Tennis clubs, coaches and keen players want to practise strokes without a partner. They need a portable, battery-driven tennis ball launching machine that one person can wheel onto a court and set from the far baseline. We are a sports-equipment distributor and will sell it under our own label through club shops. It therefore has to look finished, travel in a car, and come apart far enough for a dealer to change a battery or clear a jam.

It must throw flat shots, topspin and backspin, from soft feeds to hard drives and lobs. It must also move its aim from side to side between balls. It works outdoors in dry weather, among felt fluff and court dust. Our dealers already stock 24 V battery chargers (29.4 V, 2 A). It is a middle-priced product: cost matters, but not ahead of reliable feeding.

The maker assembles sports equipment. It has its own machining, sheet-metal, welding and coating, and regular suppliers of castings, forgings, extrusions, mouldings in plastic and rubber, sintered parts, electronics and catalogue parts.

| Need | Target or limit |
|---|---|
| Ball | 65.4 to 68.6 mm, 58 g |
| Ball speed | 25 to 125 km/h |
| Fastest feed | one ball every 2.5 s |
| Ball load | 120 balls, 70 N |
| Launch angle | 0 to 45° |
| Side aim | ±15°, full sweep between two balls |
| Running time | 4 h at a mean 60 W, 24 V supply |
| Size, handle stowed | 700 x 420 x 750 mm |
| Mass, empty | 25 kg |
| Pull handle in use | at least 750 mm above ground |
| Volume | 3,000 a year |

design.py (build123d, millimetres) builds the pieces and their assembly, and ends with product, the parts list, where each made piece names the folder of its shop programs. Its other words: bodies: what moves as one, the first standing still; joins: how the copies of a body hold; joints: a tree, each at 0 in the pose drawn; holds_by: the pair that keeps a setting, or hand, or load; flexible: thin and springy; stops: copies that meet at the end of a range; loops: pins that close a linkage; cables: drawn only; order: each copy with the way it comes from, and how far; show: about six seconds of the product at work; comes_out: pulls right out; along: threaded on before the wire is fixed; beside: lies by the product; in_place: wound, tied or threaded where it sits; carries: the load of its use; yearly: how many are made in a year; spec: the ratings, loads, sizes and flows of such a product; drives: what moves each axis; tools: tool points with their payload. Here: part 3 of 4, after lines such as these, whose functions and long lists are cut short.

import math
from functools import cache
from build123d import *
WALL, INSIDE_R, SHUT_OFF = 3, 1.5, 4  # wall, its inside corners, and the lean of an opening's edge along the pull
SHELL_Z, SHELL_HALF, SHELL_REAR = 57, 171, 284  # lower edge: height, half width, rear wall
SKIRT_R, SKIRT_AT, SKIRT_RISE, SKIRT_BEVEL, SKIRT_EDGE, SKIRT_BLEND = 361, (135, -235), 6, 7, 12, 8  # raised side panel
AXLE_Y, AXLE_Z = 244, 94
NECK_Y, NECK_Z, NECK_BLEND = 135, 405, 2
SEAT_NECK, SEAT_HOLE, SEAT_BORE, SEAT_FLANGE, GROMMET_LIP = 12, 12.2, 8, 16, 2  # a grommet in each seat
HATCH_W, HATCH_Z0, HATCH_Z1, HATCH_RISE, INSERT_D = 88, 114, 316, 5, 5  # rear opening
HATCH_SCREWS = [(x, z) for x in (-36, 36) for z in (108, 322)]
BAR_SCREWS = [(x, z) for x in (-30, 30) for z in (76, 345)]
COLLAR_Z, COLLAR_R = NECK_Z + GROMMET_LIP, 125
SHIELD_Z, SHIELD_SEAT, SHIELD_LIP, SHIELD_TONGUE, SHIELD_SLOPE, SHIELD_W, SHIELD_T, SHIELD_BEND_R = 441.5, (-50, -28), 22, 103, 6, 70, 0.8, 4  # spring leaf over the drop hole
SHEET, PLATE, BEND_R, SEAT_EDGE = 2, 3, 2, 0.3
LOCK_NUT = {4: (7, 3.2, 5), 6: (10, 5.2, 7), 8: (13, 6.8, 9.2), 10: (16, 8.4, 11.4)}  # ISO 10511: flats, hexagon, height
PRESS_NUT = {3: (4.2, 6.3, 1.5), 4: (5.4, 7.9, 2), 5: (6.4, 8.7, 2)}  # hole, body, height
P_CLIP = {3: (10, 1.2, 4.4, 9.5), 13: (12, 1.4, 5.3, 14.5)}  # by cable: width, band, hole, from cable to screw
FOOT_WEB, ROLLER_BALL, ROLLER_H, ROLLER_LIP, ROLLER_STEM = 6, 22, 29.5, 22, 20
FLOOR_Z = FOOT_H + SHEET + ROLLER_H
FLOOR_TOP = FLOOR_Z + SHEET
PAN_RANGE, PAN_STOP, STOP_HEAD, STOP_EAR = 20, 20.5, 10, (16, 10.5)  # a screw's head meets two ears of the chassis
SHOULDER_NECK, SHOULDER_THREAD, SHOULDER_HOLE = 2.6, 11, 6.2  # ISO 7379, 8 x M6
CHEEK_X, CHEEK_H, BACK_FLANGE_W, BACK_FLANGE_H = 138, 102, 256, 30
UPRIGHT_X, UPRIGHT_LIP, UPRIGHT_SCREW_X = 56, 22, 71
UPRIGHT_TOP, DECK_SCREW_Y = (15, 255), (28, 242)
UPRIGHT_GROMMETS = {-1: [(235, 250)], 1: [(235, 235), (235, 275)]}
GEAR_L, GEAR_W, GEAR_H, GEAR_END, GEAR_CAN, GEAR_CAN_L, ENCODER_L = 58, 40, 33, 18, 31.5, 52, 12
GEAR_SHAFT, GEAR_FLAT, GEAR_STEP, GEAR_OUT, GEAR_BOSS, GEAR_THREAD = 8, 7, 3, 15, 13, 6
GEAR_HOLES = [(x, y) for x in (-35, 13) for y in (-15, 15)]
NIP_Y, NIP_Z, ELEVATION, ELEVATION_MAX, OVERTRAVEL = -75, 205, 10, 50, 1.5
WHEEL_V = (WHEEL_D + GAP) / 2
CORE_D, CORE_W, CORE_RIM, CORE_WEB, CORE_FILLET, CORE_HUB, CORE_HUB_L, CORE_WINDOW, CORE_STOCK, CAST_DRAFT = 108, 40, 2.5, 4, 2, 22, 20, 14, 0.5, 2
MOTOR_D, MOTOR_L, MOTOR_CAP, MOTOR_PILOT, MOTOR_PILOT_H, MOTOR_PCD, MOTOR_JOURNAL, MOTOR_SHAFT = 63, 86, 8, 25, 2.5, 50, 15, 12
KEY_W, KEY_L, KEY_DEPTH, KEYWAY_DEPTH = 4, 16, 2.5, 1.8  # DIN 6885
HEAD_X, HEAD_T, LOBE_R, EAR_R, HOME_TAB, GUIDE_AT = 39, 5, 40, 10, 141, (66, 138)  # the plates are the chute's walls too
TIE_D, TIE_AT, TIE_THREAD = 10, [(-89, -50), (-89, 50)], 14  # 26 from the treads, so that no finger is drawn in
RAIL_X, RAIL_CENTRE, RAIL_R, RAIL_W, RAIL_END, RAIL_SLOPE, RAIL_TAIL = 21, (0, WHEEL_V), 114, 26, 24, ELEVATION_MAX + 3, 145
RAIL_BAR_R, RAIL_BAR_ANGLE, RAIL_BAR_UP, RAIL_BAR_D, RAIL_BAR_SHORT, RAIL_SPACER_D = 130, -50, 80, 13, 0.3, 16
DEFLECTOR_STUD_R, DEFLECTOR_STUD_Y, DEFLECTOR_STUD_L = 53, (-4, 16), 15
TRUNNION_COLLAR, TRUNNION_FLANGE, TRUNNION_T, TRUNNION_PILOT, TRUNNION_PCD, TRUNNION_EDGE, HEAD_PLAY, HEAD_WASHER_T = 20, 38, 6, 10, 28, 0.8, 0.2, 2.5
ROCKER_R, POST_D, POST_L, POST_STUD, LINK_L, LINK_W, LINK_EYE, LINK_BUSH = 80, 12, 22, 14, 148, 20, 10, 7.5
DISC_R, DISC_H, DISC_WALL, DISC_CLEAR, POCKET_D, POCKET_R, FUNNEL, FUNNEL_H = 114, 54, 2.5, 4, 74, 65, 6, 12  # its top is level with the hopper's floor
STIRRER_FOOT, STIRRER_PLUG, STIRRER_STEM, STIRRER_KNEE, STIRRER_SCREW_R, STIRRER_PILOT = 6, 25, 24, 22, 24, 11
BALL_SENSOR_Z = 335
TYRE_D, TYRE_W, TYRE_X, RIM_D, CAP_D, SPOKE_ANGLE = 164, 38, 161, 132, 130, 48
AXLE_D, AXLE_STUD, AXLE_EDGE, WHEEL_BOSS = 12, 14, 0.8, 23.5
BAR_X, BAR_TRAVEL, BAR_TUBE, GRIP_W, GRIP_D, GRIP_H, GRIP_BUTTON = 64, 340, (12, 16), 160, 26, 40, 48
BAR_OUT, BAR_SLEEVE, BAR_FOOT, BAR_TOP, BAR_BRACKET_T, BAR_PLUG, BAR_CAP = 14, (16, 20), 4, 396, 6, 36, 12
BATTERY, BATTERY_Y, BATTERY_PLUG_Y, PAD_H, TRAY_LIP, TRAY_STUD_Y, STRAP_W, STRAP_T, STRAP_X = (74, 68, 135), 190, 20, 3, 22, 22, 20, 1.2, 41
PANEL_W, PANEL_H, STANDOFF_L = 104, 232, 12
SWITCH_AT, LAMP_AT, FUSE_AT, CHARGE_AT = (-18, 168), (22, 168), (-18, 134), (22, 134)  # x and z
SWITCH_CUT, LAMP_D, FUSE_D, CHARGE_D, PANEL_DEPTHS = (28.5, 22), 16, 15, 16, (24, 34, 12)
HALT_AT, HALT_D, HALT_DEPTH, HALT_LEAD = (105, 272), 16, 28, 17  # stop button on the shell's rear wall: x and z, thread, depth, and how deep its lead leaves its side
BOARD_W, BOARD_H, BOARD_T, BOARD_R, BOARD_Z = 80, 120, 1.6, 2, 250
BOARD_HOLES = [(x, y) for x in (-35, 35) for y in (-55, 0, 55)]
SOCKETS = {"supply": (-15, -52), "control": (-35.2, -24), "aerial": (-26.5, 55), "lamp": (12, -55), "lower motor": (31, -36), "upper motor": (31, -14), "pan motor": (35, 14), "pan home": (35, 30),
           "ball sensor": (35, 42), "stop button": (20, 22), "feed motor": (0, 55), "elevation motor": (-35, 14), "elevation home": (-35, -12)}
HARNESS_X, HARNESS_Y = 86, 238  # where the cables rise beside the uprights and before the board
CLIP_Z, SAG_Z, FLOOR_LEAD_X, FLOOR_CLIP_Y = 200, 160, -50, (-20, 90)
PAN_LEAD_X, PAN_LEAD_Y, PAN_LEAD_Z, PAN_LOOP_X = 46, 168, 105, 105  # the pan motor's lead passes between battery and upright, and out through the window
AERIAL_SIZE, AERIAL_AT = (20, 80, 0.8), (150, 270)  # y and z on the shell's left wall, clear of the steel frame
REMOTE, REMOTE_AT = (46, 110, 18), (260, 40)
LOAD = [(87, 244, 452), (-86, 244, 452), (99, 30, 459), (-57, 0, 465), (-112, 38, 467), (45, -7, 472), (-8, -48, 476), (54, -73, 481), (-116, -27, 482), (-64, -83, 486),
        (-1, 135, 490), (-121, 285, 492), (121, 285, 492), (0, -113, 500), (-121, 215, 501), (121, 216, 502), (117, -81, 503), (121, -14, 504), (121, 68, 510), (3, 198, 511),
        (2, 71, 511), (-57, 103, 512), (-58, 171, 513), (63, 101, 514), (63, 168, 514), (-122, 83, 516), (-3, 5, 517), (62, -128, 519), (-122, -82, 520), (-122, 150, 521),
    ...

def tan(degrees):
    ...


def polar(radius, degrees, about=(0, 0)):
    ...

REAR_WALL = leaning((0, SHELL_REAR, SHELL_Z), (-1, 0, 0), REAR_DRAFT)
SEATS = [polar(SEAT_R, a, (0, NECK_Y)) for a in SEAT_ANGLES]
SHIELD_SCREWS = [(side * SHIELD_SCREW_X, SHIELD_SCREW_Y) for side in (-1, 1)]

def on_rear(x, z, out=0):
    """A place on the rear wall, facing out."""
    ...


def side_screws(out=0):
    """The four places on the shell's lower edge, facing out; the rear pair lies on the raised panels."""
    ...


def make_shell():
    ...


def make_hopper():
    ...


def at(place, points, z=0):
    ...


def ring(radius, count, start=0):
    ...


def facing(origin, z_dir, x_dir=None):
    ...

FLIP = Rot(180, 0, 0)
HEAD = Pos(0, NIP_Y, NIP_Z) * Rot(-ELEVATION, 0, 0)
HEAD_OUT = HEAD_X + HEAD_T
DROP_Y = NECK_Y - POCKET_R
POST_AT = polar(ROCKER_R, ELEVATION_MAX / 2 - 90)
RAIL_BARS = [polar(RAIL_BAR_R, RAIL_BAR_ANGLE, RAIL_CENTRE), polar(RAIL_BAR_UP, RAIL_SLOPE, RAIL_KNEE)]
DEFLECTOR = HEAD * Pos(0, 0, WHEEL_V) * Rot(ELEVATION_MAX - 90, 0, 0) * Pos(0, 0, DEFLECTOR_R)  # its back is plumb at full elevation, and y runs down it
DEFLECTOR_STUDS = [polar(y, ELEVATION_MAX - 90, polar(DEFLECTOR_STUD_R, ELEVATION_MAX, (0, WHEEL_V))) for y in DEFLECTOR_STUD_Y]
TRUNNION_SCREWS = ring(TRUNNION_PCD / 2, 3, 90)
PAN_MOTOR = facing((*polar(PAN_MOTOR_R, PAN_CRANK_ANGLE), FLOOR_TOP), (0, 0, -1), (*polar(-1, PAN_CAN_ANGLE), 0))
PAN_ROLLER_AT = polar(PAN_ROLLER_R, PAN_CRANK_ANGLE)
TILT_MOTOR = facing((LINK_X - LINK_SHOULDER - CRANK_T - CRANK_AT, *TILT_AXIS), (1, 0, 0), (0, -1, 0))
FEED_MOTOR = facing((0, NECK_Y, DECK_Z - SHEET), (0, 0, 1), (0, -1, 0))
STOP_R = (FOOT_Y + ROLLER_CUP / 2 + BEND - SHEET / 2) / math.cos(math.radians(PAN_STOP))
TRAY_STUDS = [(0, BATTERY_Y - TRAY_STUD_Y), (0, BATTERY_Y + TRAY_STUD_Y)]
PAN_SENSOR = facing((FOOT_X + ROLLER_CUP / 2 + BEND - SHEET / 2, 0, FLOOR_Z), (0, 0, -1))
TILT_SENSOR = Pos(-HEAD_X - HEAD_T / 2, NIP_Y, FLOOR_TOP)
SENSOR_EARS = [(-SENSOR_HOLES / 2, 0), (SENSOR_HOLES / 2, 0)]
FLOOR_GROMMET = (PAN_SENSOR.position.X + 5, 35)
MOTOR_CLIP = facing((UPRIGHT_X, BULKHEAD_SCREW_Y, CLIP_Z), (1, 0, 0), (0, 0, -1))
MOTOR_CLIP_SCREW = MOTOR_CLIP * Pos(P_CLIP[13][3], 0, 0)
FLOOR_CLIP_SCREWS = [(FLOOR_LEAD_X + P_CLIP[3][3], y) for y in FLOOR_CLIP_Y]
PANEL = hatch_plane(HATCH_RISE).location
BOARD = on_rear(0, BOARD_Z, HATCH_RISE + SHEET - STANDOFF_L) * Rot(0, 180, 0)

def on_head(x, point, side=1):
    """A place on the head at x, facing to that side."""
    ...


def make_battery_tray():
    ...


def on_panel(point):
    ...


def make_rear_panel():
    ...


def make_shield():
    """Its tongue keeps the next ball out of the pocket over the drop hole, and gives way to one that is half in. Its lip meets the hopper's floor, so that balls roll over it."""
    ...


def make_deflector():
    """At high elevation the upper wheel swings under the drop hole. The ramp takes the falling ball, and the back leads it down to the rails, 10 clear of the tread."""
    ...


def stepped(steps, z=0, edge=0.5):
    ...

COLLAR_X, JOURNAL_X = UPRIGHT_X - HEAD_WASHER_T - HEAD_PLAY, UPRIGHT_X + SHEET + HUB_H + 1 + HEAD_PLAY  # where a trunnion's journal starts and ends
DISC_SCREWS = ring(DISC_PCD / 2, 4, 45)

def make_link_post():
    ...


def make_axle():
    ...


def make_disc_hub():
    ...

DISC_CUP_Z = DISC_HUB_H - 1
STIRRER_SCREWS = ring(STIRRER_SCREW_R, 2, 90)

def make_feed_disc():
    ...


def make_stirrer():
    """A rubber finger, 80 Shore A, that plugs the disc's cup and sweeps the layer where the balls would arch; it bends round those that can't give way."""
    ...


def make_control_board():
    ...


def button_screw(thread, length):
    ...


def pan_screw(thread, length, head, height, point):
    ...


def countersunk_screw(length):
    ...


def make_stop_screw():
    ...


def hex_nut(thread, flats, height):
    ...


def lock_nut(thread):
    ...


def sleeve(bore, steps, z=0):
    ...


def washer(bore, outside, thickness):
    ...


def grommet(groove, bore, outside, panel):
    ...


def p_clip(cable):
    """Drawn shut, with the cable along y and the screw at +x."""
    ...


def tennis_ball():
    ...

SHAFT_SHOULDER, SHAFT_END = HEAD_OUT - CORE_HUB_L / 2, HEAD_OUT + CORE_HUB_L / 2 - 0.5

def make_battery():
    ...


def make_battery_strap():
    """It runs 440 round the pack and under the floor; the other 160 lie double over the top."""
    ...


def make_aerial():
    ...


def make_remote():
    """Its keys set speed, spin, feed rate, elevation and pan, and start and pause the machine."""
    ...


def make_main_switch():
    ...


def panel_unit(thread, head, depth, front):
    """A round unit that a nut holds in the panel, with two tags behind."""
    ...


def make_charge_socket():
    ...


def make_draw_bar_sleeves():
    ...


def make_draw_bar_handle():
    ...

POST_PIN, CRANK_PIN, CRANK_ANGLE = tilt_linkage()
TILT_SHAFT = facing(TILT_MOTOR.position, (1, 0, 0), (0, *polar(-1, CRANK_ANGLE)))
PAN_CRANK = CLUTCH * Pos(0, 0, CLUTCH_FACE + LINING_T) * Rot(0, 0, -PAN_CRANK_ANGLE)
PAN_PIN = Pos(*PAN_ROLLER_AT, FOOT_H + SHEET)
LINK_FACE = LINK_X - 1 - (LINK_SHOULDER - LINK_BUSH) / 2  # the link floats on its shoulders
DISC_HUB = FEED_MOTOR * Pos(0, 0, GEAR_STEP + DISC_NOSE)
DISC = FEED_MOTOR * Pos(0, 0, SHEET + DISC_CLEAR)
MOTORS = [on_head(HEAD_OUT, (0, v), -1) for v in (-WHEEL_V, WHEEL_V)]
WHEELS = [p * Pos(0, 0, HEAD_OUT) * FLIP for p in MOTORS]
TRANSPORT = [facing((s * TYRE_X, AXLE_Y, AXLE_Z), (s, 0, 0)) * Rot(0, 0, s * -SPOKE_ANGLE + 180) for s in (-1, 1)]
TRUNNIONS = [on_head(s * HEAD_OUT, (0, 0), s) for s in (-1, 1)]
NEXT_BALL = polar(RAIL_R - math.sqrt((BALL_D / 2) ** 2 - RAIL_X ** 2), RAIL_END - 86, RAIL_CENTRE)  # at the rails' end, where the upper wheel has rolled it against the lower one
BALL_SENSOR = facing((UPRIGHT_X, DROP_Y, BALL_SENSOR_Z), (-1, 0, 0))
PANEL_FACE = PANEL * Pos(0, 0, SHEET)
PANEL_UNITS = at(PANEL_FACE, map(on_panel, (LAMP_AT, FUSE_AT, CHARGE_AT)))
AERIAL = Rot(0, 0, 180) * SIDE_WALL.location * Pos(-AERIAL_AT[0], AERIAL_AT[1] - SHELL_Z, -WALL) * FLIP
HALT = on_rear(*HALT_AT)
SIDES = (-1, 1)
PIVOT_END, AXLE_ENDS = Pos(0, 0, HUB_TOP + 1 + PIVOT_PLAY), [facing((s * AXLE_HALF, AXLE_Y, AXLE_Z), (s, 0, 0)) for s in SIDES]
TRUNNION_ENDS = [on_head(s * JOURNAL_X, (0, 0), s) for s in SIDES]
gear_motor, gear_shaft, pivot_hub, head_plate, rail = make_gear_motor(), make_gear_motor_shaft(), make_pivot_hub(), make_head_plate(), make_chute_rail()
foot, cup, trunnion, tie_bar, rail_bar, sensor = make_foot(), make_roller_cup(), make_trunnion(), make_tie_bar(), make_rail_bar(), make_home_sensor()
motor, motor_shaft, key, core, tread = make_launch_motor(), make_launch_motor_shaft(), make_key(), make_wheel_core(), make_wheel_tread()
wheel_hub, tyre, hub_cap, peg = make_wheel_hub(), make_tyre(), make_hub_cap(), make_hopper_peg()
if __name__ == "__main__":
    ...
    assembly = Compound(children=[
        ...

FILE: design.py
        *[p * button_screw(3, 8) for s in (PAN_SENSOR, TILT_SENSOR) for p in at(s, SENSOR_EARS, 3)],  # Screw M3x8
        BALL_SENSOR * stepped([(12, 46)], -36),  # Ball sensor-1
        *[BALL_SENSOR * Pos(0, 0, z) * hex_nut(12, 17, 4) for z in (0, -SHEET - 4)],  # Ball sensor nut
        *[p * trunnion for p in TRUNNIONS],  # Trunnion
        *[p * FLIP * countersunk_screw(10) for t in TRUNNIONS for p in at(t, TRUNNION_SCREWS, -HEAD_T)],  # Trunnion screw
        *[on_head(x, (0, 0)) * head_plate for x in (-HEAD_OUT, HEAD_X)],  # Head plate
        *[on_head(s * COLLAR_X, (0, 0), s) * washer(13, 24, HEAD_WASHER_T) for s in SIDES],  # Head washer
        *[on_head(0, p) * tie_bar for p in TIE_AT],  # Tie bar
        *[on_head(s * HEAD_OUT, p, s) * button_screw(5, 16) for s in SIDES for p in TIE_AT],  # Screw M5x16
        *[on_head(x, (0, 0)) * rail for x in (-RAIL_X - PLATE, RAIL_X)],  # Chute rail
        *[on_head(0, p) * rail_bar for p in RAIL_BARS],  # Rail bar
        *[on_head(s * (RAIL_X + PLATE), p, s) * washer(TIE_D + 0.3, RAIL_SPACER_D, HEAD_X - RAIL_X - PLATE) for s in SIDES for p in RAIL_BARS],  # Rail spacer
        *[on_head(s * HEAD_OUT, p, s) * button_screw(5, 16) for s in SIDES for p in RAIL_BARS],  # Screw M5x16
        DEFLECTOR * make_deflector(),  # Deflector-1
        *[on_head(s * (HEAD_X - SHEET), p, s) * stepped([(4, DEFLECTOR_STUD_L)], edge=0.2) for s in SIDES for p in DEFLECTOR_STUDS],  # Deflector stud
        on_head(-HEAD_OUT, POST_AT, -1) * make_link_post(),  # Link post-1
        *[p * lock_nut(6) for p in (on_head(-HEAD_X, POST_AT), PAN_PIN * Pos(0, 0, -SHEET) * FLIP, Pos(0, -STOP_R, FLOOR_TOP))],  # Lock nut M6
        Pos(0, -STOP_R, FLOOR_Z) * FLIP * make_stop_screw(),  # Stop screw-1
        *[p * motor for p in MOTORS],  # Launch motor
        *[p * motor_shaft for p in MOTORS],  # Launch motor shaft
        *[p * washer(5.3, 10, 1) for m in MOTORS for p in at(m, ring(MOTOR_PCD / 2, 4, 45), HEAD_T)],  # Washer M5
        *[p * button_screw(5, 12) for m in MOTORS for p in at(m, ring(MOTOR_PCD / 2, 4, 45), HEAD_T + 1)],  # Screw M5x12
        *[p * facing((MOTOR_SHAFT / 2 - KEY_DEPTH, 0, 0), (1, 0, 0), (0, 0, 1)) * key for p in WHEELS],  # Key
        *[p * core for p in WHEELS],  # Wheel core
        *[p * tread for p in WHEELS],  # Wheel tread
        *[p * Pos(0, 0, -CORE_HUB_L / 2) * FLIP * washer(8.4, 16, 1.6) for p in WHEELS],  # Washer M8
        *[p * Pos(0, 0, -CORE_HUB_L / 2 - 1.6) * FLIP * lock_nut(8) for p in WHEELS],  # Lock nut M8
        DISC_HUB * make_disc_hub(),  # Disc hub-1
        DISC * make_feed_disc(),  # Feed disc-1
        *[p * button_screw(4, 10) for p in at(DISC, DISC_SCREWS, DISC_CUP_Z + DISC_WALL)],  # Screw M4x10
        Pos(0, BATTERY_Y, FLOOR_TOP) * make_battery_tray(),  # Battery tray-1
        *[Pos(x, y, FLOOR_TOP + SHEET) * FLIP * stepped([(4, 12)], edge=0.2) for x, y in TRAY_STUDS],  # Press stud
        *[Pos(x, y, FLOOR_Z) * FLIP * lock_nut(4) for x, y in TRAY_STUDS],  # Lock nut M4
        *[on_head(s * HEAD_OUT, p, s) * lock_nut(4) for s in SIDES for p in DEFLECTOR_STUDS],  # Lock nut M4
        *[Pos(x, BATTERY_Y + y, FLOOR_TOP + SHEET) * FLIP * stepped([(12, PAD_H)], -PAD_H, 0) for x in (-24, 24) for y in (-20, 20)],  # Battery pad
        Pos(0, BATTERY_Y, FLOOR_TOP + SHEET + PAD_H) * make_battery(),  # Battery-1
        Pos(0, BATTERY_Y, FLOOR_TOP) * make_battery_strap(),  # Battery strap-1
        Location() * make_shell(),  # Shell-1
        AERIAL * make_aerial(),  # Aerial-1
        *[Pos(x, y, NECK_Z) * grommet(SEAT_NECK, SEAT_BORE, SEAT_FLANGE, WALL) for x, y in SEATS],  # Seat grommet
        *[p * pan_screw(4, 10, 8, 3.1, 0.5) for p in side_screws()],  # Shell screw
        *[on_rear(x, z, HATCH_RISE) * sleeve(4, ((INSERT_D, 6),), -6) for x, z in HATCH_SCREWS],  # Insert
        PANEL * make_rear_panel(),  # Rear panel-1
        *[on_rear(x, z, HATCH_RISE + SHEET) * button_screw(4, 8) for x, z in HATCH_SCREWS],  # Screw M4x8
        *[p * washer(3, PRESS_NUT[3][0], STANDOFF_L) for p in at(BOARD, BOARD_HOLES, -STANDOFF_L)],  # Standoff
        BOARD * make_control_board(),  # Control board-1
        *[p * button_screw(3, 8) for p in at(BOARD, BOARD_HOLES, BOARD_T)],  # Screw M3x8
        PANEL_FACE * Pos(*on_panel(SWITCH_AT)) * make_main_switch(),  # Main switch-1
        PANEL_UNITS[0] * panel_unit(LAMP_D, 20, PANEL_DEPTHS[0], 5),  # Lamp-1
        PANEL_UNITS[0] * Pos(0, 0, -SHEET - 3) * hex_nut(LAMP_D, 19, 3),  # Lamp nut-1
        PANEL_UNITS[1] * panel_unit(FUSE_D, 19, PANEL_DEPTHS[1], 8),  # Fuse holder-1
        PANEL_UNITS[1] * Pos(0, 0, -SHEET - 3) * hex_nut(FUSE_D, 19, 3),  # Fuse holder nut-1
        PANEL_UNITS[2] * make_charge_socket(),  # Charge socket-1
        PANEL_UNITS[2] * Pos(0, 0, -SHEET - 3) * hex_nut(CHARGE_D, 19, 3),  # Charge socket nut-1
        HALT * stepped([(HALT_D, HALT_DEPTH), (24, 2.5), (HALT_D, 9), (30, 10)], -HALT_DEPTH, 1),  # Stop button-1
        HALT * Pos(0, 0, -WALL - 3) * hex_nut(HALT_D, 19, 3),  # Stop button nut-1
        MOTOR_CLIP * p_clip(13),  # Motor lead clip-1
        MOTOR_CLIP_SCREW * Pos(0, 0, 2 * P_CLIP[13][1]) * washer(5.3, 10, 1),  # Washer M5-9
        MOTOR_CLIP_SCREW * Pos(0, 0, 2 * P_CLIP[13][1] + 1) * button_screw(5, 8),  # Screw M5x8-17
        *[Pos(FLOOR_LEAD_X, y, FLOOR_TOP) * p_clip(3) for y in FLOOR_CLIP_Y],  # Sensor lead clip
        *[Pos(x, y, FLOOR_TOP + 2 * P_CLIP[3][1]) * washer(4.3, 9, 0.8) for x, y in FLOOR_CLIP_SCREWS],  # Washer M4
        *[Pos(x, y, FLOOR_TOP + 2 * P_CLIP[3][1] + 0.8) * button_screw(4, 8) for x, y in FLOOR_CLIP_SCREWS],  # Screw M4x8
        REAR_WALL.location * make_draw_bar_sleeves(),  # Draw bar sleeves-1
        REAR_WALL.location * make_draw_bar_handle(),  # Draw bar handle-1
        *[on_rear(x, z, BAR_BRACKET_T) * button_screw(5, 16) for x, z in BAR_SCREWS],  # Screw M5x16
        facing((0, AXLE_Y, AXLE_Z), (1, 0, 0)) * make_axle(),  # Axle-1
        *[facing((s * CHEEK_X, AXLE_Y, AXLE_Z), (s, 0, 0)) * washer(13, 24, 2.5) for s in SIDES],  # Washer M12
        *[p * wheel_hub for p in TRANSPORT],  # Transport wheel
        *[p * tyre for p in TRANSPORT],  # Tyre
        *[p * washer(8.4, 24, 2) for p in [PIVOT_END, *AXLE_ENDS, *TRUNNION_ENDS]],  # Large washer
        *[p * Pos(0, 0, 2) * lock_nut(8) for p in [*AXLE_ENDS, PIVOT_END, *TRUNNION_ENDS]],  # Lock nut M8
        *[p * Pos(0, 0, TYRE_W / 2) * hub_cap for p in TRANSPORT],  # Hub cap
        Location() * make_hopper(),  # Hopper-1
        *[Pos(x, y, COLLAR_Z) * peg for x, y in SEATS],  # Hopper peg
        *[Pos(x, y, COLLAR_Z + WALL) * washer(4.3, 9, 0.8) for x, y in SEATS],  # Washer M4
        *[Pos(x, y, COLLAR_Z + WALL + 0.8) * button_screw(4, 10) for x, y in SEATS],  # Screw M4x10
        Pos(0, 0, SHIELD_Z) * make_shield(),  # Shield-1
        *[Pos(x, y, SHIELD_Z + SHIELD_T) * pan_screw(3.5, 9.5, 6.6, 2.9, 2.8) for x, y in SHIELD_SCREWS],  # Shield screw
        DISC * Pos(0, 0, DISC_H) * make_stirrer(),  # Stirrer-1
        *[p * washer(4.3, 9, 0.8) for p in at(DISC, STIRRER_SCREWS, DISC_H + STIRRER_FOOT)],  # Washer M4
        *[p * pan_screw(3.5, 16, 6.6, 2.9, 2.8) for p in at(DISC, STIRRER_SCREWS, DISC_H + STIRRER_FOOT + 0.8)],  # Stirrer screw
        Pos(REMOTE_AT) * make_remote(),  # Remote-1
        *[Pos(p) * tennis_ball() for p in LOAD],  # Tennis ball
        on_head(0, NEXT_BALL) * tennis_ball(),  # Tennis ball
    ])


def n(name, first=1, last=None):
    """The copies of a piece from first to last."""
    return [f"{name}-{k}" for k in range(first, (last or first) + 1)]


def put(copies, way, travel):
    return {"put": copies, "from": list(way), "travel": travel}


def thread(male, d, pitch, start, end):
    return {"male": male, "d": d, "pitch": pitch, "from": list(start), "to": list(end)}


def made(folder, material, finish, *threads):
    return {"folder": folder, "material": material, "finish": finish, **({"threads": list(threads)} if threads else {})}


def unit(name, material, finish, grams, *threads, **more):
    return {"bought": name, "material": material, "finish": finish, "grams": grams, **({"threads": list(threads)} if threads else {}), **more}


def hinge(name, on, moves, place, axis, **more):
    return {"name": name, "type": "hinge", "on": on, "moves": moves, "at": list(place), "axis": list(axis), **more}


def outward(place):
    return list(Plane(place).z_dir)


def lead(d, finish, *corners):
    """A cable that runs straight from corner to corner and bends at 3.2 d; a corner is a point on the body, or a location on the head."""
    points = [("head", c.position) if isinstance(c, Location) else ("body", Vector(c)) for c in corners]
    ways = [(b - a).normalized() for (_, a), (_, b) in zip(points, points[1:])]
    through = [(*points[0], ways[0])]
    for (body, corner), before, after in zip(points[1:], ways, ways[1:]):
        reach = 3.2 * d * tan(before.get_angle(after) / 2)
        through += [(body, corner - before * reach, before), (body, corner + after * reach, after)]
    return {"d": d, "finish": finish, "through": [[body, list(point), list(way)] for body, point, way in through + [(*points[-1], ways[-1])]]}


def plugged(socket, y=None, x=0, up=0):
    """The last corner of a cable, at y before its socket on the board, and the socket."""
    end = (BOARD * Pos(SOCKETS[socket][0] + x, SOCKETS[socket][1] + up, BOARD_T)).position
    return (end.X, y or HARNESS_Y, end.Z), tuple(end)


def tagged(place, y):
    """The last corner of a wire, at y before a tag behind the rear panel, and the tag."""
    return (place.position.X, y, place.position.Z), tuple(place.position)


def through_grommet(x, loop, number, up, socket, along=0):
    """The corners that take a cable round a service loop at x, which starts at the y and z of loop, and in through an upright's grommet to its socket."""
    y, z = UPRIGHT_GROMMETS[1 if x > 0 else -1][number]
    end = plugged(socket)[1]
    return (x, *loop), (x, y + along, loop[1]), (x, y + along, z + up), (end[0], y + along, z + up), end


def from_battery(x, rise, y):
    start = (x, BATTERY_Y + BATTERY_PLUG_Y, FLOOR_TOP + SHEET + PAD_H + BATTERY[2] + 8)
    return start, (*start[:2], start[2] + rise), (x, y, start[2] + rise)


def motor_lead(side, socket):
    """From a launch motor's brush end past the elevation axis, then in a slack loop to the clip on the bulkhead."""
    x, clip = HEAD_OUT + MOTOR_L - 6, (MOTOR_CLIP * Pos(-3.2 * side, 0, 13 / 2 + P_CLIP[13][1])).position
    on_the_head = lead(6.5, "black rubber", *[on_head(x, (u, side * v)) for u, v in (polar(MOTOR_D / 2, 252, (0, WHEEL_V)), (-24, 4), (6, 4))])
    sag = [(along, y, SAG_Z + 4 * side) for along, y in ((x - 20, 15), (x - 40, 55))]
    loop_y = clip.Y + 38 + 4 * side
    on_the_frame = lead(6.5, "black rubber", *sag, (clip.X, clip.Y - 30 - 2 * side, clip.Z), (clip.X, loop_y, clip.Z), *through_grommet(HARNESS_X + 4 * side, (loop_y, 120 + 4 * side), 0, 3.6 * side, socket))
    return {**on_the_frame, "through": on_the_head["through"] + on_the_frame["through"]}


def encoder_end(motor, out=0):
    return tuple((motor * Pos(GEAR_END - GEAR_L - GEAR_CAN_L - ENCODER_L - out, 0, -GEAR_H / 2)).position)


SWITCH_TAGS = at(PANEL_FACE * Pos(*on_panel(SWITCH_AT)), [(10, -5.5), (0, -5.5), (10, 5.5), (0, 5.5)], -26)
LAMP_TAGS, FUSE_TAGS, CHARGE_TAGS = (at(p, [(4, 0), (-4, 0)], -depth - 6) for p, depth in zip(PANEL_UNITS, PANEL_DEPTHS))
FEED_PLUG, PAN_PLUG = (Vector(encoder_end(m, -ENCODER_L / 2)) - Plane(m).z_dir * (GEAR_CAN / 2 - 1.5) for m in (FEED_MOTOR, PAN_MOTOR))
AERIAL_PAD, AERIAL_LEAD_Y = (AERIAL * Pos(0, 0, AERIAL_SIZE[2])).position, UPRIGHT_TOP[1] + 8
FLOOR_LEAD_Z = FLOOR_TOP + P_CLIP[3][1] + 3 / 2
PX, NX, PZ, NZ = (1, 0, 0), (-1, 0, 0), (0, 0, 1), (0, 0, -1)
OUT, IN = list(REAR_WALL.z_dir), list(-REAR_WALL.z_dir)
STEEL, BLACK, BAR_STEEL = "steel DC01", "black paint", "free-cutting steel 11SMnPb30"
GEAR_MOTOR = "worm gear motor 24 V 10 rpm, 3.5 N m, 0.6 A, 58 x 40, shaft 8 mm, with Hall encoder 3.3 V"
LAUNCH_MOTOR = "brushed DC motor 63 mm, 24 V 120 W, 7600 rpm at 0.15 N m and 6.2 A, neutral brushes for both directions, shaft 15 mm in two sealed 6202 ball bearings, Hall speed sensor 3.3 V"
ROLLER = "ball castor with stem 22, M8 x 20, nylon ball, 20 kg"
THRUST = "single-direction thrust ball bearing 51101 with steel cage, 12 x 26 x 9"
DRAW_BAR = "telescopic luggage handle, twin aluminium tubes, friction guides and push-button lock, 30 kg"
TRANSPORT_WHEEL = "trolley wheel 164 x 38, bore 12, solid rubber tyre, 25 kg"
BALL_SENSOR_NAME = "photoelectric sensor M12, diffuse, 50 mm, 24 V NPN"
SHOT = f"Tennis ball-{len(LOAD) + 1}"
LAMP, FUSE, CHARGE = "signal lamp 16 mm, LED, 24 V, red", "panel fuse holder 6.3 x 32 with slow 15 A fuse", "charging socket GX16, 3 pins, 29.4 V 2 A"

product = {
    "name": "Tennis ball machine",
    "yearly": 3000,
    "pieces": {
        "Shell": made("shell", "ABS", "#0c0c0e plastic"),
        "Hopper": made("hopper", "ABS", "#0c0c0e plastic"),
        "Feed disc": made("feed_disc", "ABS", "black plastic"),
        "Chassis": made("chassis", STEEL, BLACK),
        "Floor": made("floor", STEEL, BLACK),
        "Link upright": made("link_upright", STEEL, BLACK),
        "Motor upright": made("motor_upright", STEEL, BLACK),
        "Bulkhead": made("bulkhead", "aluminium 5052-H32", BLACK),
        "Deck": made("deck", STEEL, BLACK),
        "Motor bracket": made("motor_bracket", STEEL, BLACK),
        "Battery tray": made("battery_tray", STEEL, BLACK),
        "Rear panel": made("rear_panel", STEEL, BLACK),
        "Shield": {**made("shield", "stainless spring steel 301", "stainless steel"), "flexible": True},
        "Stirrer": made("stirrer", "rubber NR", "black rubber"),
        "Head plate": made("head_plate", "aluminium 6061-T6", "black anodised aluminium"),
        "Chute rail": made("chute_rail", STEEL, "zinc steel"),
        "Link": made("link", STEEL, "zinc steel"),
        "Pan crank": made("pan_crank", STEEL, "zinc steel"),
        "Clutch hub": made("clutch_hub", BAR_STEEL, "zinc steel"),
        "Pivot pin": made("pivot_pin", BAR_STEEL, "zinc steel"),
        "Pivot hub": made("pivot_hub", "aluminium 6061-T6", "aluminium"),
        "Trunnion": made("trunnion", BAR_STEEL, "zinc steel"),
        "Link post": made("link_post", BAR_STEEL, "zinc steel", thread(False, 6, 1, (0, 0, POST_L), (0, 0, POST_L - TIE_THREAD))),
        "Axle": made("axle", BAR_STEEL, "zinc steel"),
        "Tie bar": made("tie_bar", "aluminium 6061-T6", "black anodised aluminium"),
        "Rail bar": made("rail_bar", "aluminium 6061-T6", "black anodised aluminium"),
        "Pan roller": made("pan_roller", "phosphor bronze", "bronze"),
        "Hopper peg": made("hopper_peg", "aluminium 6061-T6", "black anodised aluminium"),
        "Disc hub": made("disc_hub", "aluminium 6061-T6", "aluminium"),
        "Crank": made("crank", "sintered steel", "blackened steel"),
        "Wheel core": made("wheel_core", "aluminium A380", "aluminium"),
        "Wheel tread": made("wheel_tread", "rubber NR", "black rubber"),
        "Control board": made("control_board", "FR4", "green plastic"),
        "Deflector": made("deflector", STEEL, "zinc steel"),
        "Foot": unit("round rubber foot 50 x 25 with steel core, hole M8, 68 kg", "rubber", "black rubber", 50),
        "Roller cup": unit(ROLLER, "zinc steel", "zinc steel", 113.3, thread(True, 8, 1.25, (0, 0, 0), (0, 0, ROLLER_STEM))),
        "Roller ball": unit(ROLLER, "pa6", "white nylon", 6.4),
        "Thrust race": unit(THRUST, "bearing steel 100Cr6", "ground steel", 14),
        "Thrust washer": unit(THRUST, "bearing steel 100Cr6", "ground steel", 8.1),
        "Pivot bush": unit("flanged plain bush 12 x 14 x 9, flange 20, plastic", "filled pa6 with solid lubricant", "dark grey plastic", 0.8),
        "Clutch lining": unit("friction washer for a torque limiter, 40 x 20.4 x 1, asbestos-free", "phenolic laminate", "brown plastic", 1.8),
        "Disc spring": unit("disc spring 40 x 20.4 x 1 to DIN 2093 series C, pressed from 2.3 to 1.3 high, 1020 N", "spring steel 51CrV4", "blackened steel", 7.3),
        "Shim ring": unit("shim ring 20 x 28 x 1, steel, DIN 988", "steel", "bright steel", 2.37),
        "Circlip": unit("shaft circlip DIN 471 20 x 1.2, groove 19 x 1.3", "spring steel", "blackened steel", 1.3, flexible=True),
        "Link bush": unit("flanged plain bush 8 x 10 x 7.5, flange 15, plastic", "filled pa6 with solid lubricant", "dark grey plastic", 0.45),
        "Gear motor": unit(GEAR_MOTOR, "zinc alloy", "zinc alloy", 400, *[thread(False, 4, 0.7, (*p, 0), (*p, -GEAR_THREAD)) for p in GEAR_HOLES]),
        "Gear motor shaft": unit(GEAR_MOTOR, "steel", "steel", 19),
        "Launch motor": unit(LAUNCH_MOTOR, "steel", "black paint", 920, *[thread(False, 5, 0.8, (*p, 0), (*p, -9)) for p in ring(MOTOR_PCD / 2, 4, 45)]),
        "Launch motor shaft": unit(LAUNCH_MOTOR, "steel", "steel", 185, thread(True, 8, 1.25, (0, 0, SHAFT_END + 1), (0, 0, SHAFT_END + AXLE_STUD))),
        "Key": unit("parallel key DIN6885 A 4 x 4 x 16, steel C45", "steel C45", "bright steel", 1.9),
        "Home sensor": unit("slotted optical sensor, 10 mm gap, 3.3 V, with lead", "PC", "black plastic", 3),
        "Ball sensor": unit(BALL_SENSOR_NAME, "brass", "nickel", 25, thread(True, 12, 1, (0, 0, 10), (0, 0, -30))),
        "Ball sensor nut": unit("sensor nut M12 x 1", "brass", "nickel", 4, thread(False, 12, 1, (0, 0, 0), (0, 0, 4))),

        "Battery": unit("lithium-ion battery pack 24 V 14 Ah, 7S4P 18650 of 3.5 Ah, with 20 A protection board, thermistor, and 3 A fuse and blocking diode in its charging input", "PVC", "blue plastic", 1600),
        "Battery strap": unit("hook-and-loop strap 20 x 600", "nylon webbing", "black fabric", 13, flexible=True),
        "Aerial": unit("self-adhesive aerial 868 MHz, 80 x 20, with 300 mm coaxial lead and U.FL plug", "FR4", "black plastic", 3),
        "Remote": unit("remote control handset 868 MHz, 12 keys and display, with its two AAA cells", "ABS", "black plastic", 80),
        "Main switch": unit("snap-in rocker switch, cut-out 28.5 x 22, 2-pole, 20 A DC", "pa66", "black plastic", 15),
        "Lamp": unit(LAMP, "PC", "red plastic", 8, thread(True, LAMP_D, 1, (0, 0, 0), (0, 0, -20))),
        "Lamp nut": unit("panel nut M16 x 1", "brass", "nickel", 2, thread(False, LAMP_D, 1, (0, 0, 0), (0, 0, 3))),
        "Fuse holder": unit(FUSE, "bakelite", "black plastic", 14, thread(True, FUSE_D, 1, (0, 0, 0), (0, 0, -14))),
        "Fuse holder nut": unit("panel nut M15 x 1", "brass", "nickel", 2, thread(False, FUSE_D, 1, (0, 0, 0), (0, 0, 3))),
        "Charge socket": unit(CHARGE, "zinc alloy", "nickel", 12, thread(True, CHARGE_D, 1, (0, 0, 0), (0, 0, -11))),
        "Charge socket nut": unit("panel nut M16 x 1", "brass", "nickel", 2, thread(False, CHARGE_D, 1, (0, 0, 0), (0, 0, 3))),
        "Stop button": unit("emergency stop button 16 mm, latching, mushroom head 30, 2 break contacts, 24 V DC", "pa66", "red plastic", 20, thread(True, HALT_D, 1, (0, 0, 0), (0, 0, -14))),
        "Stop button nut": unit("panel nut M16 x 1", "brass", "nickel", 2, thread(False, HALT_D, 1, (0, 0, 0), (0, 0, 3))),
        "Grommet": unit("rubber grommet for a 20 mm hole, 20 x 15, 2 mm panel", "rubber", "black rubber", 1.99, flexible=True),
        "Seat grommet": unit("rubber grommet for a 12 mm hole, 12 x 8, 3 mm panel", "rubber", "black rubber", 1.03, flexible=True),
        "Motor lead clip": unit("nylon P-clip 13 mm, 12 wide, M5, black", "pa6", "black plastic", 1.7, flexible=True),
        "Sensor lead clip": unit("nylon P-clip 3 mm, 10 wide, M4, black", "pa6", "black plastic", 0.5, flexible=True),
        "Draw bar sleeves": unit(DRAW_BAR, "aluminium", "black paint", 270),
        "Draw bar handle": unit(DRAW_BAR, "aluminium", "black plastic", 240),
        "Transport wheel": unit(TRANSPORT_WHEEL, "PP", "black plastic", 80),
        "Tyre": unit(TRANSPORT_WHEEL, "rubber", "black rubber", 200),
        "Hub cap": unit("push-in five-spoke hub cap 130 for the trolley wheel", "PP", "white plastic", 50),
        "Tennis ball": unit("tennis ball, ITF type 2", "rubber", "#dcf028 felt", 58, prop=True),
        "Roller screw": unit("shoulder screw 8 x 16, M6, ISO 7379, 12.9", "alloy steel 12.9", "blackened steel", 13.5, thread(True, 6, 1, (0, 0, -SHOULDER_NECK), (0, 0, -SHOULDER_THREAD))),
        "Link screw": unit("shoulder screw 8 x 10, M6, ISO 7379, 12.9", "alloy steel 12.9", "blackened steel", 11.1, thread(True, 6, 1, (0, 0, -SHOULDER_NECK), (0, 0, -SHOULDER_THREAD))),
        "Rail spacer": unit("aluminium round spacer M10 x 15, plain, outside 16", "aluminium", "aluminium", 4.8),
        "Large washer": unit("large or penny washer ISO7093 M8, 24 x 2, zinc steel", "mild steel", "zinc steel", 6.23),
        "Pivot washer": unit("large or penny washer ISO7093 M10, 30 x 2.5, zinc steel", "mild steel", "zinc steel", 12.2),
        "Battery pad": {"bought": f"FOOT 12x{PAD_H}"},
        **{f"Washer M{d}": {"bought": f"ISO7089 M{d}"} for d in (4, 5, 8, 12)},
        **{f"Lock nut M{d}": {"bought": f"ISO10511 M{d}"} for d in LOCK_NUT},
        **{f"Press nut M{d}": {"bought": f"CLINCH M{d}"} for d in PRESS_NUT},
        **{f"Screw {size}": {"bought": f"ISO7380 {size}"} for size in ("M3x8", "M4x8", "M4x10", "M5x8", "M5x12", "M5x16")},
        "Trunnion screw": {"bought": "ISO10642 M5x10"},
        "Shell screw": {"bought": "ISO7045 M4x10", "finish": "chrome"},
        "Shield screw": {"bought": "TAPPING 3.5x9.5"},
        "Stirrer screw": {"bought": "TAPPING 3.5x16"},
        "Stop screw": {"bought": "ISO4762 M6x12"},
        "Head washer": {"bought": "NYLON M12"},
        "Set screw": {"bought": "ISO4026 M4x8"},
        "Press stud": {"bought": "STUD M4x12"},
        "Deflector stud": {"bought": f"STUD M4x{DEFLECTOR_STUD_L}"},
        "Standoff": {"bought": f"STANDOFF M3x{STANDOFF_L}"},
        "Shell standoff": {"bought": f"STANDOFF M4x{SHEET + SKIRT_RISE}"},
        "Insert": {"bought": "INSERT M4x6"},
    },
    "bodies": {
        "chassis": ["Chassis-1", *n("Foot", 1, 4), *n("Roller cup", 1, 4), *n("Roller ball", 1, 4), *n("Washer M8", 1, 4), *n("Lock nut M8", 1, 4), "Pivot pin-1", "Pivot washer-1", "Lock nut M10-1",
                    "Large washer-1", "Lock nut M8-9", "Thrust race-1", "Roller screw-1", "Lock nut M6-2", "Pan roller-1"],  # the pan roller and the balls of the castors and of the thrust bearing roll
        "body": ["Floor-1", "Thrust washer-1", *n("Pivot hub", 1, 3), *n("Pivot bush", 1, 3), *n("Screw M4x10", 1, 9), *n("Press nut M3", 1, 4), *n("Press nut M4", 1, 13), *n("Shell standoff", 1, 2), *n("Press nut M5", 1, 21), *n("Screw M5x8", 1, 17),
                 "Link upright-1", "Motor upright-1", "Bulkhead-1", "Deck-1", "Motor bracket-1", *n("Grommet", 1, 4), *n("Gear motor", 1, 3), *n("Screw M4x8", 1, 18), *n("Home sensor", 1, 2),
                 *n("Screw M3x8", 1, 10), "Ball sensor-1", *n("Ball sensor nut", 1, 2), "Stop screw-1", "Lock nut M6-3", "Battery tray-1", *n("Press stud", 1, 2), *n("Lock nut M4", 1, 2),
                 "Battery-1", "Battery strap-1", "Shell-1", "Aerial-1", *n("Shell screw", 1, 4), *n("Insert", 1, 4), "Rear panel-1", *n("Standoff", 1, 6), "Control board-1", "Main switch-1", "Lamp-1", "Lamp nut-1",
                 "Fuse holder-1", "Fuse holder nut-1", "Charge socket-1", "Charge socket nut-1", "Stop button-1", "Stop button nut-1", "Draw bar sleeves-1", *n("Screw M5x16", 9, 12), "Axle-1", *n("Washer M12", 1, 2), *n("Large washer", 2, 3),
                 *n("Lock nut M8", 7, 8), *n("Battery pad", 1, 4), *n("Seat grommet", 1, 3), "Motor lead clip-1", "Washer M5-9", *n("Sensor lead clip", 1, 2), *n("Washer M4", 1, 2)],
        "pan crank": ["Gear motor shaft-1", "Clutch hub-1", "Set screw-1", "Clutch lining-1", "Pan crank-1", "Disc spring-1", "Shim ring-1", "Circlip-1"],  # the clutch slips only when it is overloaded
        "head": [*n("Head plate", 1, 2), *n("Trunnion", 1, 2), *n("Trunnion screw", 1, 6), *n("Tie bar", 1, 2), *n("Screw M5x16", 1, 8), *n("Chute rail", 1, 2), *n("Rail bar", 1, 2), *n("Rail spacer", 1, 4),
                 *n("Head washer", 1, 2), *n("Large washer", 4, 5), *n("Lock nut M8", 10, 11), "Link post-1", "Lock nut M6-1", "Link screw-2", *n("Launch motor", 1, 2), *n("Washer M5", 1, 8), *n("Screw M5x12", 1, 8),
                 "Deflector-1", *n("Deflector stud", 1, 4), *n("Lock nut M4", 3, 6)],
        "elevation crank": ["Gear motor shaft-2", "Crank-1", "Set screw-2", "Link screw-1"],
        "link": ["Link-1", *n("Link bush", 1, 2)],
        **{name: [f"{piece}-{k}" for piece in ("Launch motor shaft", "Key", "Wheel core", "Wheel tread")] + n("Washer M8", 4 + k) + n("Lock nut M8", 4 + k) for k, name in ((1, "lower wheel"), (2, "upper wheel"))},
        "feed disc": ["Gear motor shaft-3", "Disc hub-1", "Set screw-3", "Feed disc-1", *n("Screw M4x10", 10, 13), "Stirrer-1", *n("Washer M4", 6, 7), *n("Stirrer screw", 1, 2)],
        **{name: [f"{piece}-{k}" for piece in ("Transport wheel", "Tyre", "Hub cap")] for k, name in ((1, "right transport wheel"), (2, "left transport wheel"))},
        "handle": ["Draw bar handle-1"],
        "hopper": ["Hopper-1", *n("Hopper peg", 1, 3), *n("Washer M4", 3, 5), *n("Screw M4x10", 14, 16), "Shield-1", *n("Shield screw", 1, 2),
                   *n("Tennis ball", 1, len(LOAD))],  # the balls lie loose, and sink into the disc's pockets behind the stirrer
        "ball": [SHOT],
    },
    # Every screw of the head, the cranks, the disc and the gear motors goes in with medium threadlocker, and is listed as a plain thread
    "joins": [
        *[[nut, "Floor-1", "press"] for nut in n("Press nut M3", 1, 4) + n("Press nut M4", 1, 3) + n("Press nut M4", 10, 13) + n("Press nut M5", 1, 2) + n("Shell standoff", 1, 2)],
        *[[nut, "Deck-1", "press"] for nut in n("Press nut M5", 3, 4)],
        *[[nut, "Link upright-1", "press"] for nut in n("Press nut M4", 4, 6) + n("Press nut M5", 5, 7) + n("Press nut M5", 13, 14)],
        *[[nut, "Motor upright-1", "press"] for nut in n("Press nut M4", 7, 9) + n("Press nut M5", 8, 10) + n("Press nut M5", 15, 16)],
        *[[nut, "Bulkhead-1", "press"] for nut in n("Press nut M5", 17, 21)],
        *[[nut, "Motor bracket-1", "press"] for nut in n("Press nut M5", 11, 12)],
        *[[stud_, "Battery tray-1", "press"] for stud_ in n("Press stud", 1, 2)],
        *[[stud_, "Deflector-1", "press"] for stud_ in n("Deflector stud", 1, 4)],
        *[[pad, "Battery tray-1", "glue"] for pad in n("Battery pad", 1, 4)],
        *[[post, "Rear panel-1", "press"] for post in n("Standoff", 1, 6)],
        *[[insert, "Shell-1", "press"] for insert in n("Insert", 1, 4)],  # knurled, and melted in hot
        *[[seat, "Shell-1", "snap"] for seat in n("Seat grommet", 1, 3)],
        ["Aerial-1", "Shell-1", "glue"],
        *[[f"Link bush-{k}", "Link-1", "press"] for k in (1, 2)],
        *[[f"Wheel tread-{k}", f"Wheel core-{k}", "overmould"] for k in (1, 2)],
        *[[f"Hub cap-{k}", f"Transport wheel-{k}", "press"] for k in (1, 2)],
        *[[f"Pivot bush-{k}", f"Pivot hub-{k}", "press"] for k in (1, 2, 3)],
        ["Main switch-1", "Rear panel-1", "snap"],
        ["Grommet-1", "Link upright-1", "snap"], ["Grommet-2", "Motor upright-1", "snap"], ["Grommet-3", "Motor upright-1", "snap"], ["Grommet-4", "Floor-1", "snap"],
        ["Battery strap-1", "Battery-1", "tie"],  # drawn tight and shut by its hooks and loops
    ],
    "joints": [
        hinge("pan", "chassis", "body", (0, 0, FLOOR_Z), PZ, range=[-PAN_RANGE, PAN_RANGE]),
        hinge("pan crank", "body", "pan crank", PAN_MOTOR.position, PZ),
        hinge("elevation", "body", "head", HEAD.position, NX, range=[-ELEVATION, ELEVATION_MAX - ELEVATION]),
        hinge("elevation crank", "body", "elevation crank", TILT_MOTOR.position, PX),
        hinge("link", "elevation crank", "link", (LINK_FACE - 2, *CRANK_PIN), PX),
        hinge("lower wheel", "head", "lower wheel", WHEELS[0].position, PX),
        hinge("upper wheel", "head", "upper wheel", WHEELS[1].position, NX),
        hinge("feed", "body", "feed disc", FEED_MOTOR.position, PZ),
        hinge("right transport wheel", "body", "right transport wheel", TRANSPORT[0].position, PX),
        hinge("left transport wheel", "body", "left transport wheel", TRANSPORT[1].position, PX),
        {"name": "draw bar", "type": "slide", "on": "body", "moves": "handle", "at": list(on_rear(0, SHELL_Z + BAR_TOP, BAR_OUT).position), "axis": list(REAR_WALL.y_dir), "range": [0, BAR_TRAVEL],
         "holds_by": ["Draw bar handle-1", "Draw bar sleeves-1"]},  # the unit's own pins lock it at both ends
        {"name": "hopper", "type": "slide", "on": "body", "moves": "hopper", "at": [0, NECK_Y, NECK_Z], "axis": list(PZ), "range": [0, 100], "comes_out": True, "holds_by": ["Hopper peg-2", "Seat grommet-2"]},
        {"name": "shot", "type": "slide", "on": "head", "moves": "ball", "at": list(on_head(0, NEXT_BALL).position), "axis": list(-Plane(HEAD).y_dir), "range": [0, 450], "comes_out": True, "holds_by": "load"},
    ],
    "stops": [{"joint": "draw bar", "at": end, "between": ["Draw bar handle-1", "Draw bar sleeves-1"]} for end in (0, BAR_TRAVEL)]
             + [{"joint": "hopper", "at": 0, "between": ["Hopper-1", "Seat grommet-2"]}, {"joint": "shot", "at": 0, "between": [SHOT, "Chute rail-1"]}],
    "loops": [
        {"between": ["pan crank", "chassis"], "type": "slot", "along": list(Plane(PAN_CRANK).x_dir), "at": [*PAN_ROLLER_AT, PAN_CRANK.position.Z - PLATE / 2], "axis": list(PZ)},
        {"between": ["link", "head"], "at": [LINK_FACE - 2, *POST_PIN], "axis": list(PX)},
    ],
    # Gear motors give 3.5 N m at 48 deg/s, and twice that torque at their current limit; the disc drops a ball each 2 s at 45 deg/s.
    # Pan and elevation are rated in mid-travel, where the crank gears down by 153 / 96 and 80 / 38; toward the ends the pan is a little faster and weaker, the elevation slower and stronger
    # The clutch sets the pan's peak; after it has slipped, the home flag gives the pan its zero again.
    # A shot slows the balanced wheels and slips a little: 1150 rpm give 21 km/h, and 7600 rpm 140 with clean treads. They are back at speed in half a second.
    # They have no brake: the controller holds the feed until they have coasted down to a slower setting. It allows no backspin above 45 degrees, where the ball would graze the slot.
    "drives": [
        {"joint": "pan", "by": ["Gear motor-1", "Gear motor shaft-1"], "rated": 5.5, "peak": 8.5, "speed": 29},
        {"joint": "elevation", "by": ["Gear motor-2", "Gear motor shaft-2"], "rated": 6.5, "peak": 13, "speed": 22},
        {"joint": "lower wheel", "by": ["Launch motor-1", "Launch motor shaft-1"], "rated": 0.15, "peak": 0.2, "speed": 45600},
        {"joint": "upper wheel", "by": ["Launch motor-2", "Launch motor shaft-2"], "rated": 0.15, "peak": 0.2, "speed": 45600},
        {"joint": "feed", "by": ["Gear motor-3", "Gear motor shaft-3"], "rated": 3.5, "peak": 7, "speed": 48},
    ],
    "tools": [{"on": "Head plate-2", "at": list(HEAD.position), "payload_kg": 0.058}],
    "carries": [{"on": ["Hopper-1"], "newtons": 70}],  # 120 balls
    # Rails. Battery, 24 V (21 to 29.4) with its protection board, 15 A fuse, two-pole main switch. The remote pauses the drives; the switch cuts them all.
    #   Launch rail, 24 V, 15 A: first pole, J1. Its motors coast to rest when it is cut.
    #   Stop button, J14: its break contacts, in series, carry the coils of two relays, one in each rail, which are fed from J1 ahead of both. After its release the controller starts paused.
    #   Control rail, 24 V, 4 A: from the launch rail through a fuse, J12 and the second pole, so that the coasting motors can't feed it. It serves the gear motors' bridges and the converters.
    #   5 V, 1 A: step-down converter, for gate driver, comparators and buzzer. 3.3 V, 0.5 A: regulator, for controller and radio, and through a 350 mA resettable fuse for all encoders, Hall sensors and light barriers.
    #   Charging, 29.4 V 2 A: rear socket to the pack's own fused input, whose diode keeps the pins dead.
    # Launch motors, 6.2 A, chopped at 8 A by a shunt, its amplifier and a comparator: a MOSFET and a free-wheel diode each, J2 and J3, cable 2 x 1.5 mm2 + 3 x 0.14 for the Hall sensor.
    #   Both motors stand on one side of the head, so the upper lead is crossed at its motor. J2 and J3 have the same pins, and both treads run forward at the gap even if the plugs are exchanged.
    # Pan, elevation and feed motors, 0.6 A, limited to 1.2 A: a DRV8871 each, J4 to J6, cable 6 x 0.25 mm2 with the encoder. Their worms hold without a brake.
    # Home sensors: J7 and J8. Ball sensor (J9 and an optocoupler) and lamp (J10): 24 V through a 100 mA resettable fuse. Aerial: J13. No cable crosses the pan joint.
    # Each lead to the rear panel has a loop that lets the panel come 100 mm away, so that the plugs and the battery can be reached.
    "cables": [
        lead(3, "red plastic", *from_battery(-3.6, 62, HARNESS_Y - 6), *tagged(FUSE_TAGS[1], HARNESS_Y - 6)),
        lead(3, "red plastic", *tagged(FUSE_TAGS[0], HARNESS_Y - 2)[::-1], *tagged(SWITCH_TAGS[0], HARNESS_Y - 2)),
        lead(3, "red plastic", *tagged(SWITCH_TAGS[1], HARNESS_Y + 8)[::-1], *plugged("supply", HARNESS_Y + 8, -3.6)),
        *[lead(2, "red plastic", *tagged(tag, y)[::-1], *plugged("control", y, up=up)) for tag, y, up in zip(SWITCH_TAGS[2:], (HARNESS_Y + 16, HARNESS_Y + 13), (-2, 2))],
        lead(3, "black plastic", *from_battery(3.6, 62, HARNESS_Y + 10), *plugged("supply", HARNESS_Y + 10, 3.6)),
        lead(2.5, "grey plastic", tuple((HALT * Pos(HALT_D / 2, 0, -HALT_LEAD)).position), *plugged("stop button", AERIAL_LEAD_Y)),
        lead(1.2, "black plastic", *plugged("aerial", AERIAL_LEAD_Y)[::-1], (AERIAL_PAD.X + 20, AERIAL_LEAD_Y, AERIAL_PAD.Z), (AERIAL_PAD.X + 20, AERIAL_PAD.Y, AERIAL_PAD.Z), tuple(AERIAL_PAD)),
        *[lead(2, finish, *from_battery(CHARGE_AT[0] + x, 62, HARNESS_Y - 8), *tagged(tag, HARNESS_Y - 8)) for tag, x, finish in zip(CHARGE_TAGS, (-2.5, 2.5), ("red plastic", "black plastic"))],
        *[lead(1.6, finish, *tagged(tag, HARNESS_Y + 10)[::-1], *plugged("lamp", HARNESS_Y + 10, x)) for tag, x, finish in zip(LAMP_TAGS, (-1.25, 1.25), ("red plastic", "black plastic"))],
        motor_lead(-1, "lower motor"),  # straight: pin 3 (24 V) to the plus brush, pin 2 to the minus brush; clockwise, seen on the shaft's end
        motor_lead(1, "upper motor"),  # crossed: pin 3 (24 V) to the minus brush, pin 2 to the plus brush; counter-clockwise
        lead(4.5, "grey plastic", tuple(PAN_PLUG), *[(x, PAN_PLUG.Y, PAN_LEAD_Z) for x in (PAN_PLUG.X, PAN_LEAD_X)], *[(x, PAN_LEAD_Y, PAN_LEAD_Z) for x in (PAN_LEAD_X, PAN_LOOP_X)],
             *through_grommet(PAN_LOOP_X, (PAN_LEAD_Y, 330), 1, -4, "pan motor")),
        lead(4.5, "grey plastic", encoder_end(TILT_MOTOR), encoder_end(TILT_MOTOR, 25), *through_grommet(encoder_end(TILT_MOTOR)[0], (encoder_end(TILT_MOTOR, 25)[1], 310), 0, 0, "elevation motor")),
        lead(4.5, "grey plastic", tuple(FEED_PLUG), (0, FEED_PLUG.Y, 312), (0, 170, 312), (0, 170, 280), (0, 225, 280), *plugged("feed motor", 250)),
        lead(3, "grey plastic", (PAN_SENSOR.position.X + 5, 3, FLOOR_Z - 8), (*FLOOR_GROMMET, FLOOR_Z - 8), (*FLOOR_GROMMET, 100), (120, 190, 100), *through_grommet(120, (190, 330), 1, 0.5, "pan home", -5.2)),
        lead(3, "grey plastic", (UPRIGHT_X + 36, DROP_Y, BALL_SENSOR_Z), (UPRIGHT_X + 56, DROP_Y, BALL_SENSOR_Z), *through_grommet(UPRIGHT_X + 40, (DROP_Y + 60, 340), 1, 5.5, "ball sensor", 0.5)),
        lead(3, "grey plastic", (TILT_SENSOR.position.X - 5.5, NIP_Y + 3, FLOOR_LEAD_Z), (FLOOR_LEAD_X, NIP_Y + 30, FLOOR_LEAD_Z), (FLOOR_LEAD_X, 165, FLOOR_LEAD_Z), (FLOOR_LEAD_X, 165, BOARD_Z - 12), plugged("elevation home")[1]),
    ],
    "order": [
        {"group": "chassis", "steps": [
            {"put": ["Chassis-1"]}, *[put([f"Roller cup-{k}", f"Roller ball-{k}"], PZ, 40) for k in range(1, 5)], put(n("Foot", 1, 4), NZ, 40), put(n("Washer M8", 1, 4), NZ, 30), put(n("Lock nut M8", 1, 4), NZ, 30),
            put(["Pan roller-1"], PZ, 20), put(["Roller screw-1"], PZ, 35), put(["Lock nut M6-2"], NZ, 20)]},
        *[{"group": f"wheel {k}", "steps": [{"put": [f"Wheel core-{k}"]}, {"put": [f"Wheel tread-{k}"], "in_place": "poured"}]} for k in (1, 2)],  # pressed and cured on the core
        {"group": "chute", "steps": [
            {"put": ["Chute rail-2"]}, put(n("Rail bar", 1, 2), NX, 30), put(["Chute rail-1"], NX, 30), put(n("Rail spacer", 1, 2), NX, 30), put(n("Rail spacer", 3, 4), PX, 30)]},
        {"group": "deflector", "steps": [{"put": ["Deflector-1"]}, put(n("Deflector stud", 1, 2), PX, 20), put(n("Deflector stud", 3, 4), NX, 20)]},
        {"group": "head side", "steps": [{"put": ["Head plate-1"]}, put(["Trunnion-1"], NX, 20), put(n("Trunnion screw", 1, 3), PX, 20), put(["Link post-1"], NX, 30), put(["Lock nut M6-1"], PX, 20)]},
        {"group": "head", "steps": [
            {"put": ["Head plate-2"]}, put(["Trunnion-2"], PX, 20), put(n("Trunnion screw", 4, 6), NX, 20),
            *[put([f"Launch motor-{k}", f"Launch motor shaft-{k}"], PX, 70) for k in (1, 2)], put(n("Washer M5", 1, 8), NX, 60), put(n("Screw M5x12", 1, 8), NX, 60),
            put(n("Key", 1, 2), Plane(WHEELS[0]).x_dir, 20), put(["@wheel 1"], NX, 70), put(["@wheel 2"], NX, 70), put(n("Washer M8", 5, 6), NX, 30), put(n("Lock nut M8", 5, 6), NX, 30),
            put(n("Tie bar", 1, 2), NX, 90), put(n("Screw M5x16", 3, 4), PX, 30), put(["@chute"], NX, 90), put(n("Screw M5x16", 7, 8), PX, 30),
            {"put": ["@deflector"], "path": [[1 - DEFLECTOR_STUD_L, 0, 0], list(Plane(DEFLECTOR).z_dir * 60)]}, put(n("Lock nut M4", 5, 6), PX, 20),
            put(["@head side"], NX, 30), put(n("Screw M5x16", 1, 2) + n("Screw M5x16", 5, 6), NX, 30), put(n("Lock nut M4", 3, 4), NX, 20), put(["Head washer-1"], NX, 35), put(["Head washer-2"], PX, 35)]},
        {"group": "link upright", "steps": [
            {"put": ["Link upright-1"]}, put(n("Press nut M5", 5, 7), PZ, 10), put(n("Press nut M5", 13, 14), NZ, 10), put(["Grommet-1"], NX, 15),
            put(n("Press nut M4", 4, 6), PX, 10), put(["Pivot hub-2"], NX, 20), put(["Pivot bush-2"], NX, 20), put(n("Screw M4x10", 4, 6), NX, 20)]},
        {"group": "bulkhead", "steps": [{"put": ["Bulkhead-1"]}, put(n("Press nut M5", 17, 18), PX, 10), put(n("Press nut M5", 19, 21), NX, 10)]},
        {"group": "deck", "steps": [
            {"put": ["Deck-1"]}, put(n("Press nut M5", 3, 4), IN, 10), put(["Gear motor-3", "Gear motor shaft-3"], NZ, 40), put(n("Screw M4x8", 9, 12), PZ, 20), put(["Disc hub-1"], PZ, 25),
            put(["Set screw-3"], Plane(DISC_HUB).x_dir, 20)]},
        {"group": "frame", "steps": [
            {"put": ["Motor upright-1"]}, put(n("Press nut M5", 8, 10), PZ, 10), put(n("Press nut M5", 15, 16), NZ, 10), put(n("Grommet", 2, 3), PX, 15),
            put(n("Press nut M4", 7, 9), NX, 10), put(["Pivot hub-3"], PX, 20), put(["Pivot bush-3"], PX, 20), put(n("Screw M4x10", 7, 9), PX, 20),
            put(["Ball sensor-1"], PX, 30), put(["Ball sensor nut-1"], NX, 25), put(["Ball sensor nut-2"], PX, 50), put(["@head"], NX, 120),
            {"put": ["@bulkhead"], "path": [[0, 20, 0], [-40, 0, 0]]}, put(n("Screw M5x8", 15, 16), PX, 20),
            put(["@link upright"], NX, 40), put(n("Screw M5x8", 13, 14), NX, 20), put(["@deck"], PZ, 60), put(n("Screw M5x8", 9, 12), PZ, 20),
            put(["Large washer-4"], NX, 25), put(["Lock nut M8-10"], NX, 25), put(["Large washer-5"], PX, 25), put(["Lock nut M8-11"], PX, 25),
            put(["Motor lead clip-1"], PX, 30), put(["Washer M5-9"], PX, 30), put(["Screw M5x8-17"], PX, 30)]},
        {"group": "link", "steps": [{"put": ["Link-1"]}, put(n("Link bush", 1, 2), PX, 15)]},
        {"group": "elevation drive", "steps": [
            {"put": ["Motor bracket-1"]}, put(n("Press nut M5", 11, 12), PZ, 10), put(["Gear motor-2", "Gear motor shaft-2"], NX, 50), put(n("Screw M4x8", 5, 8), PX, 25), put(["Crank-1"], PX, 25),
            put(["Set screw-2"], Plane(TILT_SHAFT).x_dir, 20), put(["@link"], PX, 20), put(["Link screw-1"], PX, 25)]},
        {"group": "clutch", "steps": [{"put": ["Clutch hub-1"]}, *[put([copy], NZ, 20) for copy in ("Clutch lining-1", "Pan crank-1", "Disc spring-1", "Shim ring-1", "Circlip-1")]]},
        {"group": "tray", "steps": [{"put": ["Battery tray-1"]}, put(n("Press stud", 1, 2), PZ, 40), put(n("Battery pad", 1, 4), PZ, 40)]},
        {"group": "shell", "steps": [{"put": ["Shell-1"]}, put(n("Insert", 1, 4), OUT, 15), put(n("Seat grommet", 1, 3), PZ, 20), put(["Aerial-1"], outward(AERIAL), 20),
            put(["Stop button-1"], OUT, 60), put(["Stop button nut-1"], IN, 50)]},
        {"group": "panel", "steps": [
            {"put": ["Rear panel-1"]}, put(n("Standoff", 1, 6), OUT, 20), put(["Main switch-1", "Lamp-1", "Fuse holder-1", "Charge socket-1"], OUT, 50),
            put(["Lamp nut-1", "Fuse holder nut-1", "Charge socket nut-1"], IN, 50), put(["Control board-1"], IN, 30), put(n("Screw M3x8", 5, 10), IN, 30)]},
        {"group": "hopper", "steps": [
            {"put": ["Hopper-1"]}, put(n("Hopper peg", 1, 3), NZ, 20), put(n("Washer M4", 3, 5), PZ, 260), put(n("Screw M4x10", 14, 16), PZ, 260),
            put(["Shield-1"], PZ, 260), put(n("Shield screw", 1, 2), PZ, 260)]},
        {"put": ["Floor-1"]},
        put(n("Press nut M3", 1, 2), PZ, 10), put(n("Press nut M3", 3, 4) + n("Press nut M4", 1, 3) + n("Press nut M4", 12, 13), NZ, 10), put(n("Press nut M5", 1, 2), IN, 10),
        *[put([copy], outward(p * FLIP), 15) for copy, p in zip(("Press nut M4-10", "Shell standoff-1", "Press nut M4-11", "Shell standoff-2"), side_screws())],
        put(["Grommet-4"], PZ, 15), put(["Pivot hub-1"], PZ, 20), put(["Pivot bush-1"], PZ, 20), put(n("Screw M4x10", 1, 3), PZ, 25),
        put(["Gear motor-1", "Gear motor shaft-1"], PZ, 40), put(n("Screw M4x8", 1, 4), NZ, 25), put(["@clutch"], NZ, 25), put(["Set screw-1"], PX, 15), put(["Stop screw-1"], NZ, 20), put(["Lock nut M6-3"], PZ, 20),
        put(["Home sensor-1"], NZ, 20), put(n("Screw M3x8", 1, 2), NZ, 20), put(["Home sensor-2"], PZ, 20), put(n("Screw M3x8", 3, 4), PZ, 20),
        put(n("Sensor lead clip", 1, 2), PZ, 20), put(n("Washer M4", 1, 2), PZ, 20), put(n("Screw M4x8", 17, 18), PZ, 20),
        put(["@tray"], PZ, 40), put(n("Lock nut M4", 1, 2), NZ, 20), put(["Battery-1"], PZ, 40), {"put": ["Battery strap-1"], "in_place": "threaded"},
        put(["Thrust race-1", "Thrust washer-1"], NZ, 30), put(["Pivot pin-1"], NZ, 70), put(["Large washer-1"], PZ, 30), put(["Lock nut M8-9"], PZ, 30),
        put(["@frame"], PZ, 130), put(n("Screw M5x8", 1, 6), NZ, 20),
        {"put": ["@elevation drive"], "path": [[0, 0, 40], [0, -25, 0], [-140, 0, 0]]}, put(n("Screw M5x8", 7, 8), NZ, 20), put(["Link screw-2"], NX, 30),
        put(["@chassis"], NZ, 60), put(["Pivot washer-1"], NZ, 30), put(["Lock nut M10-1"], NZ, 30),
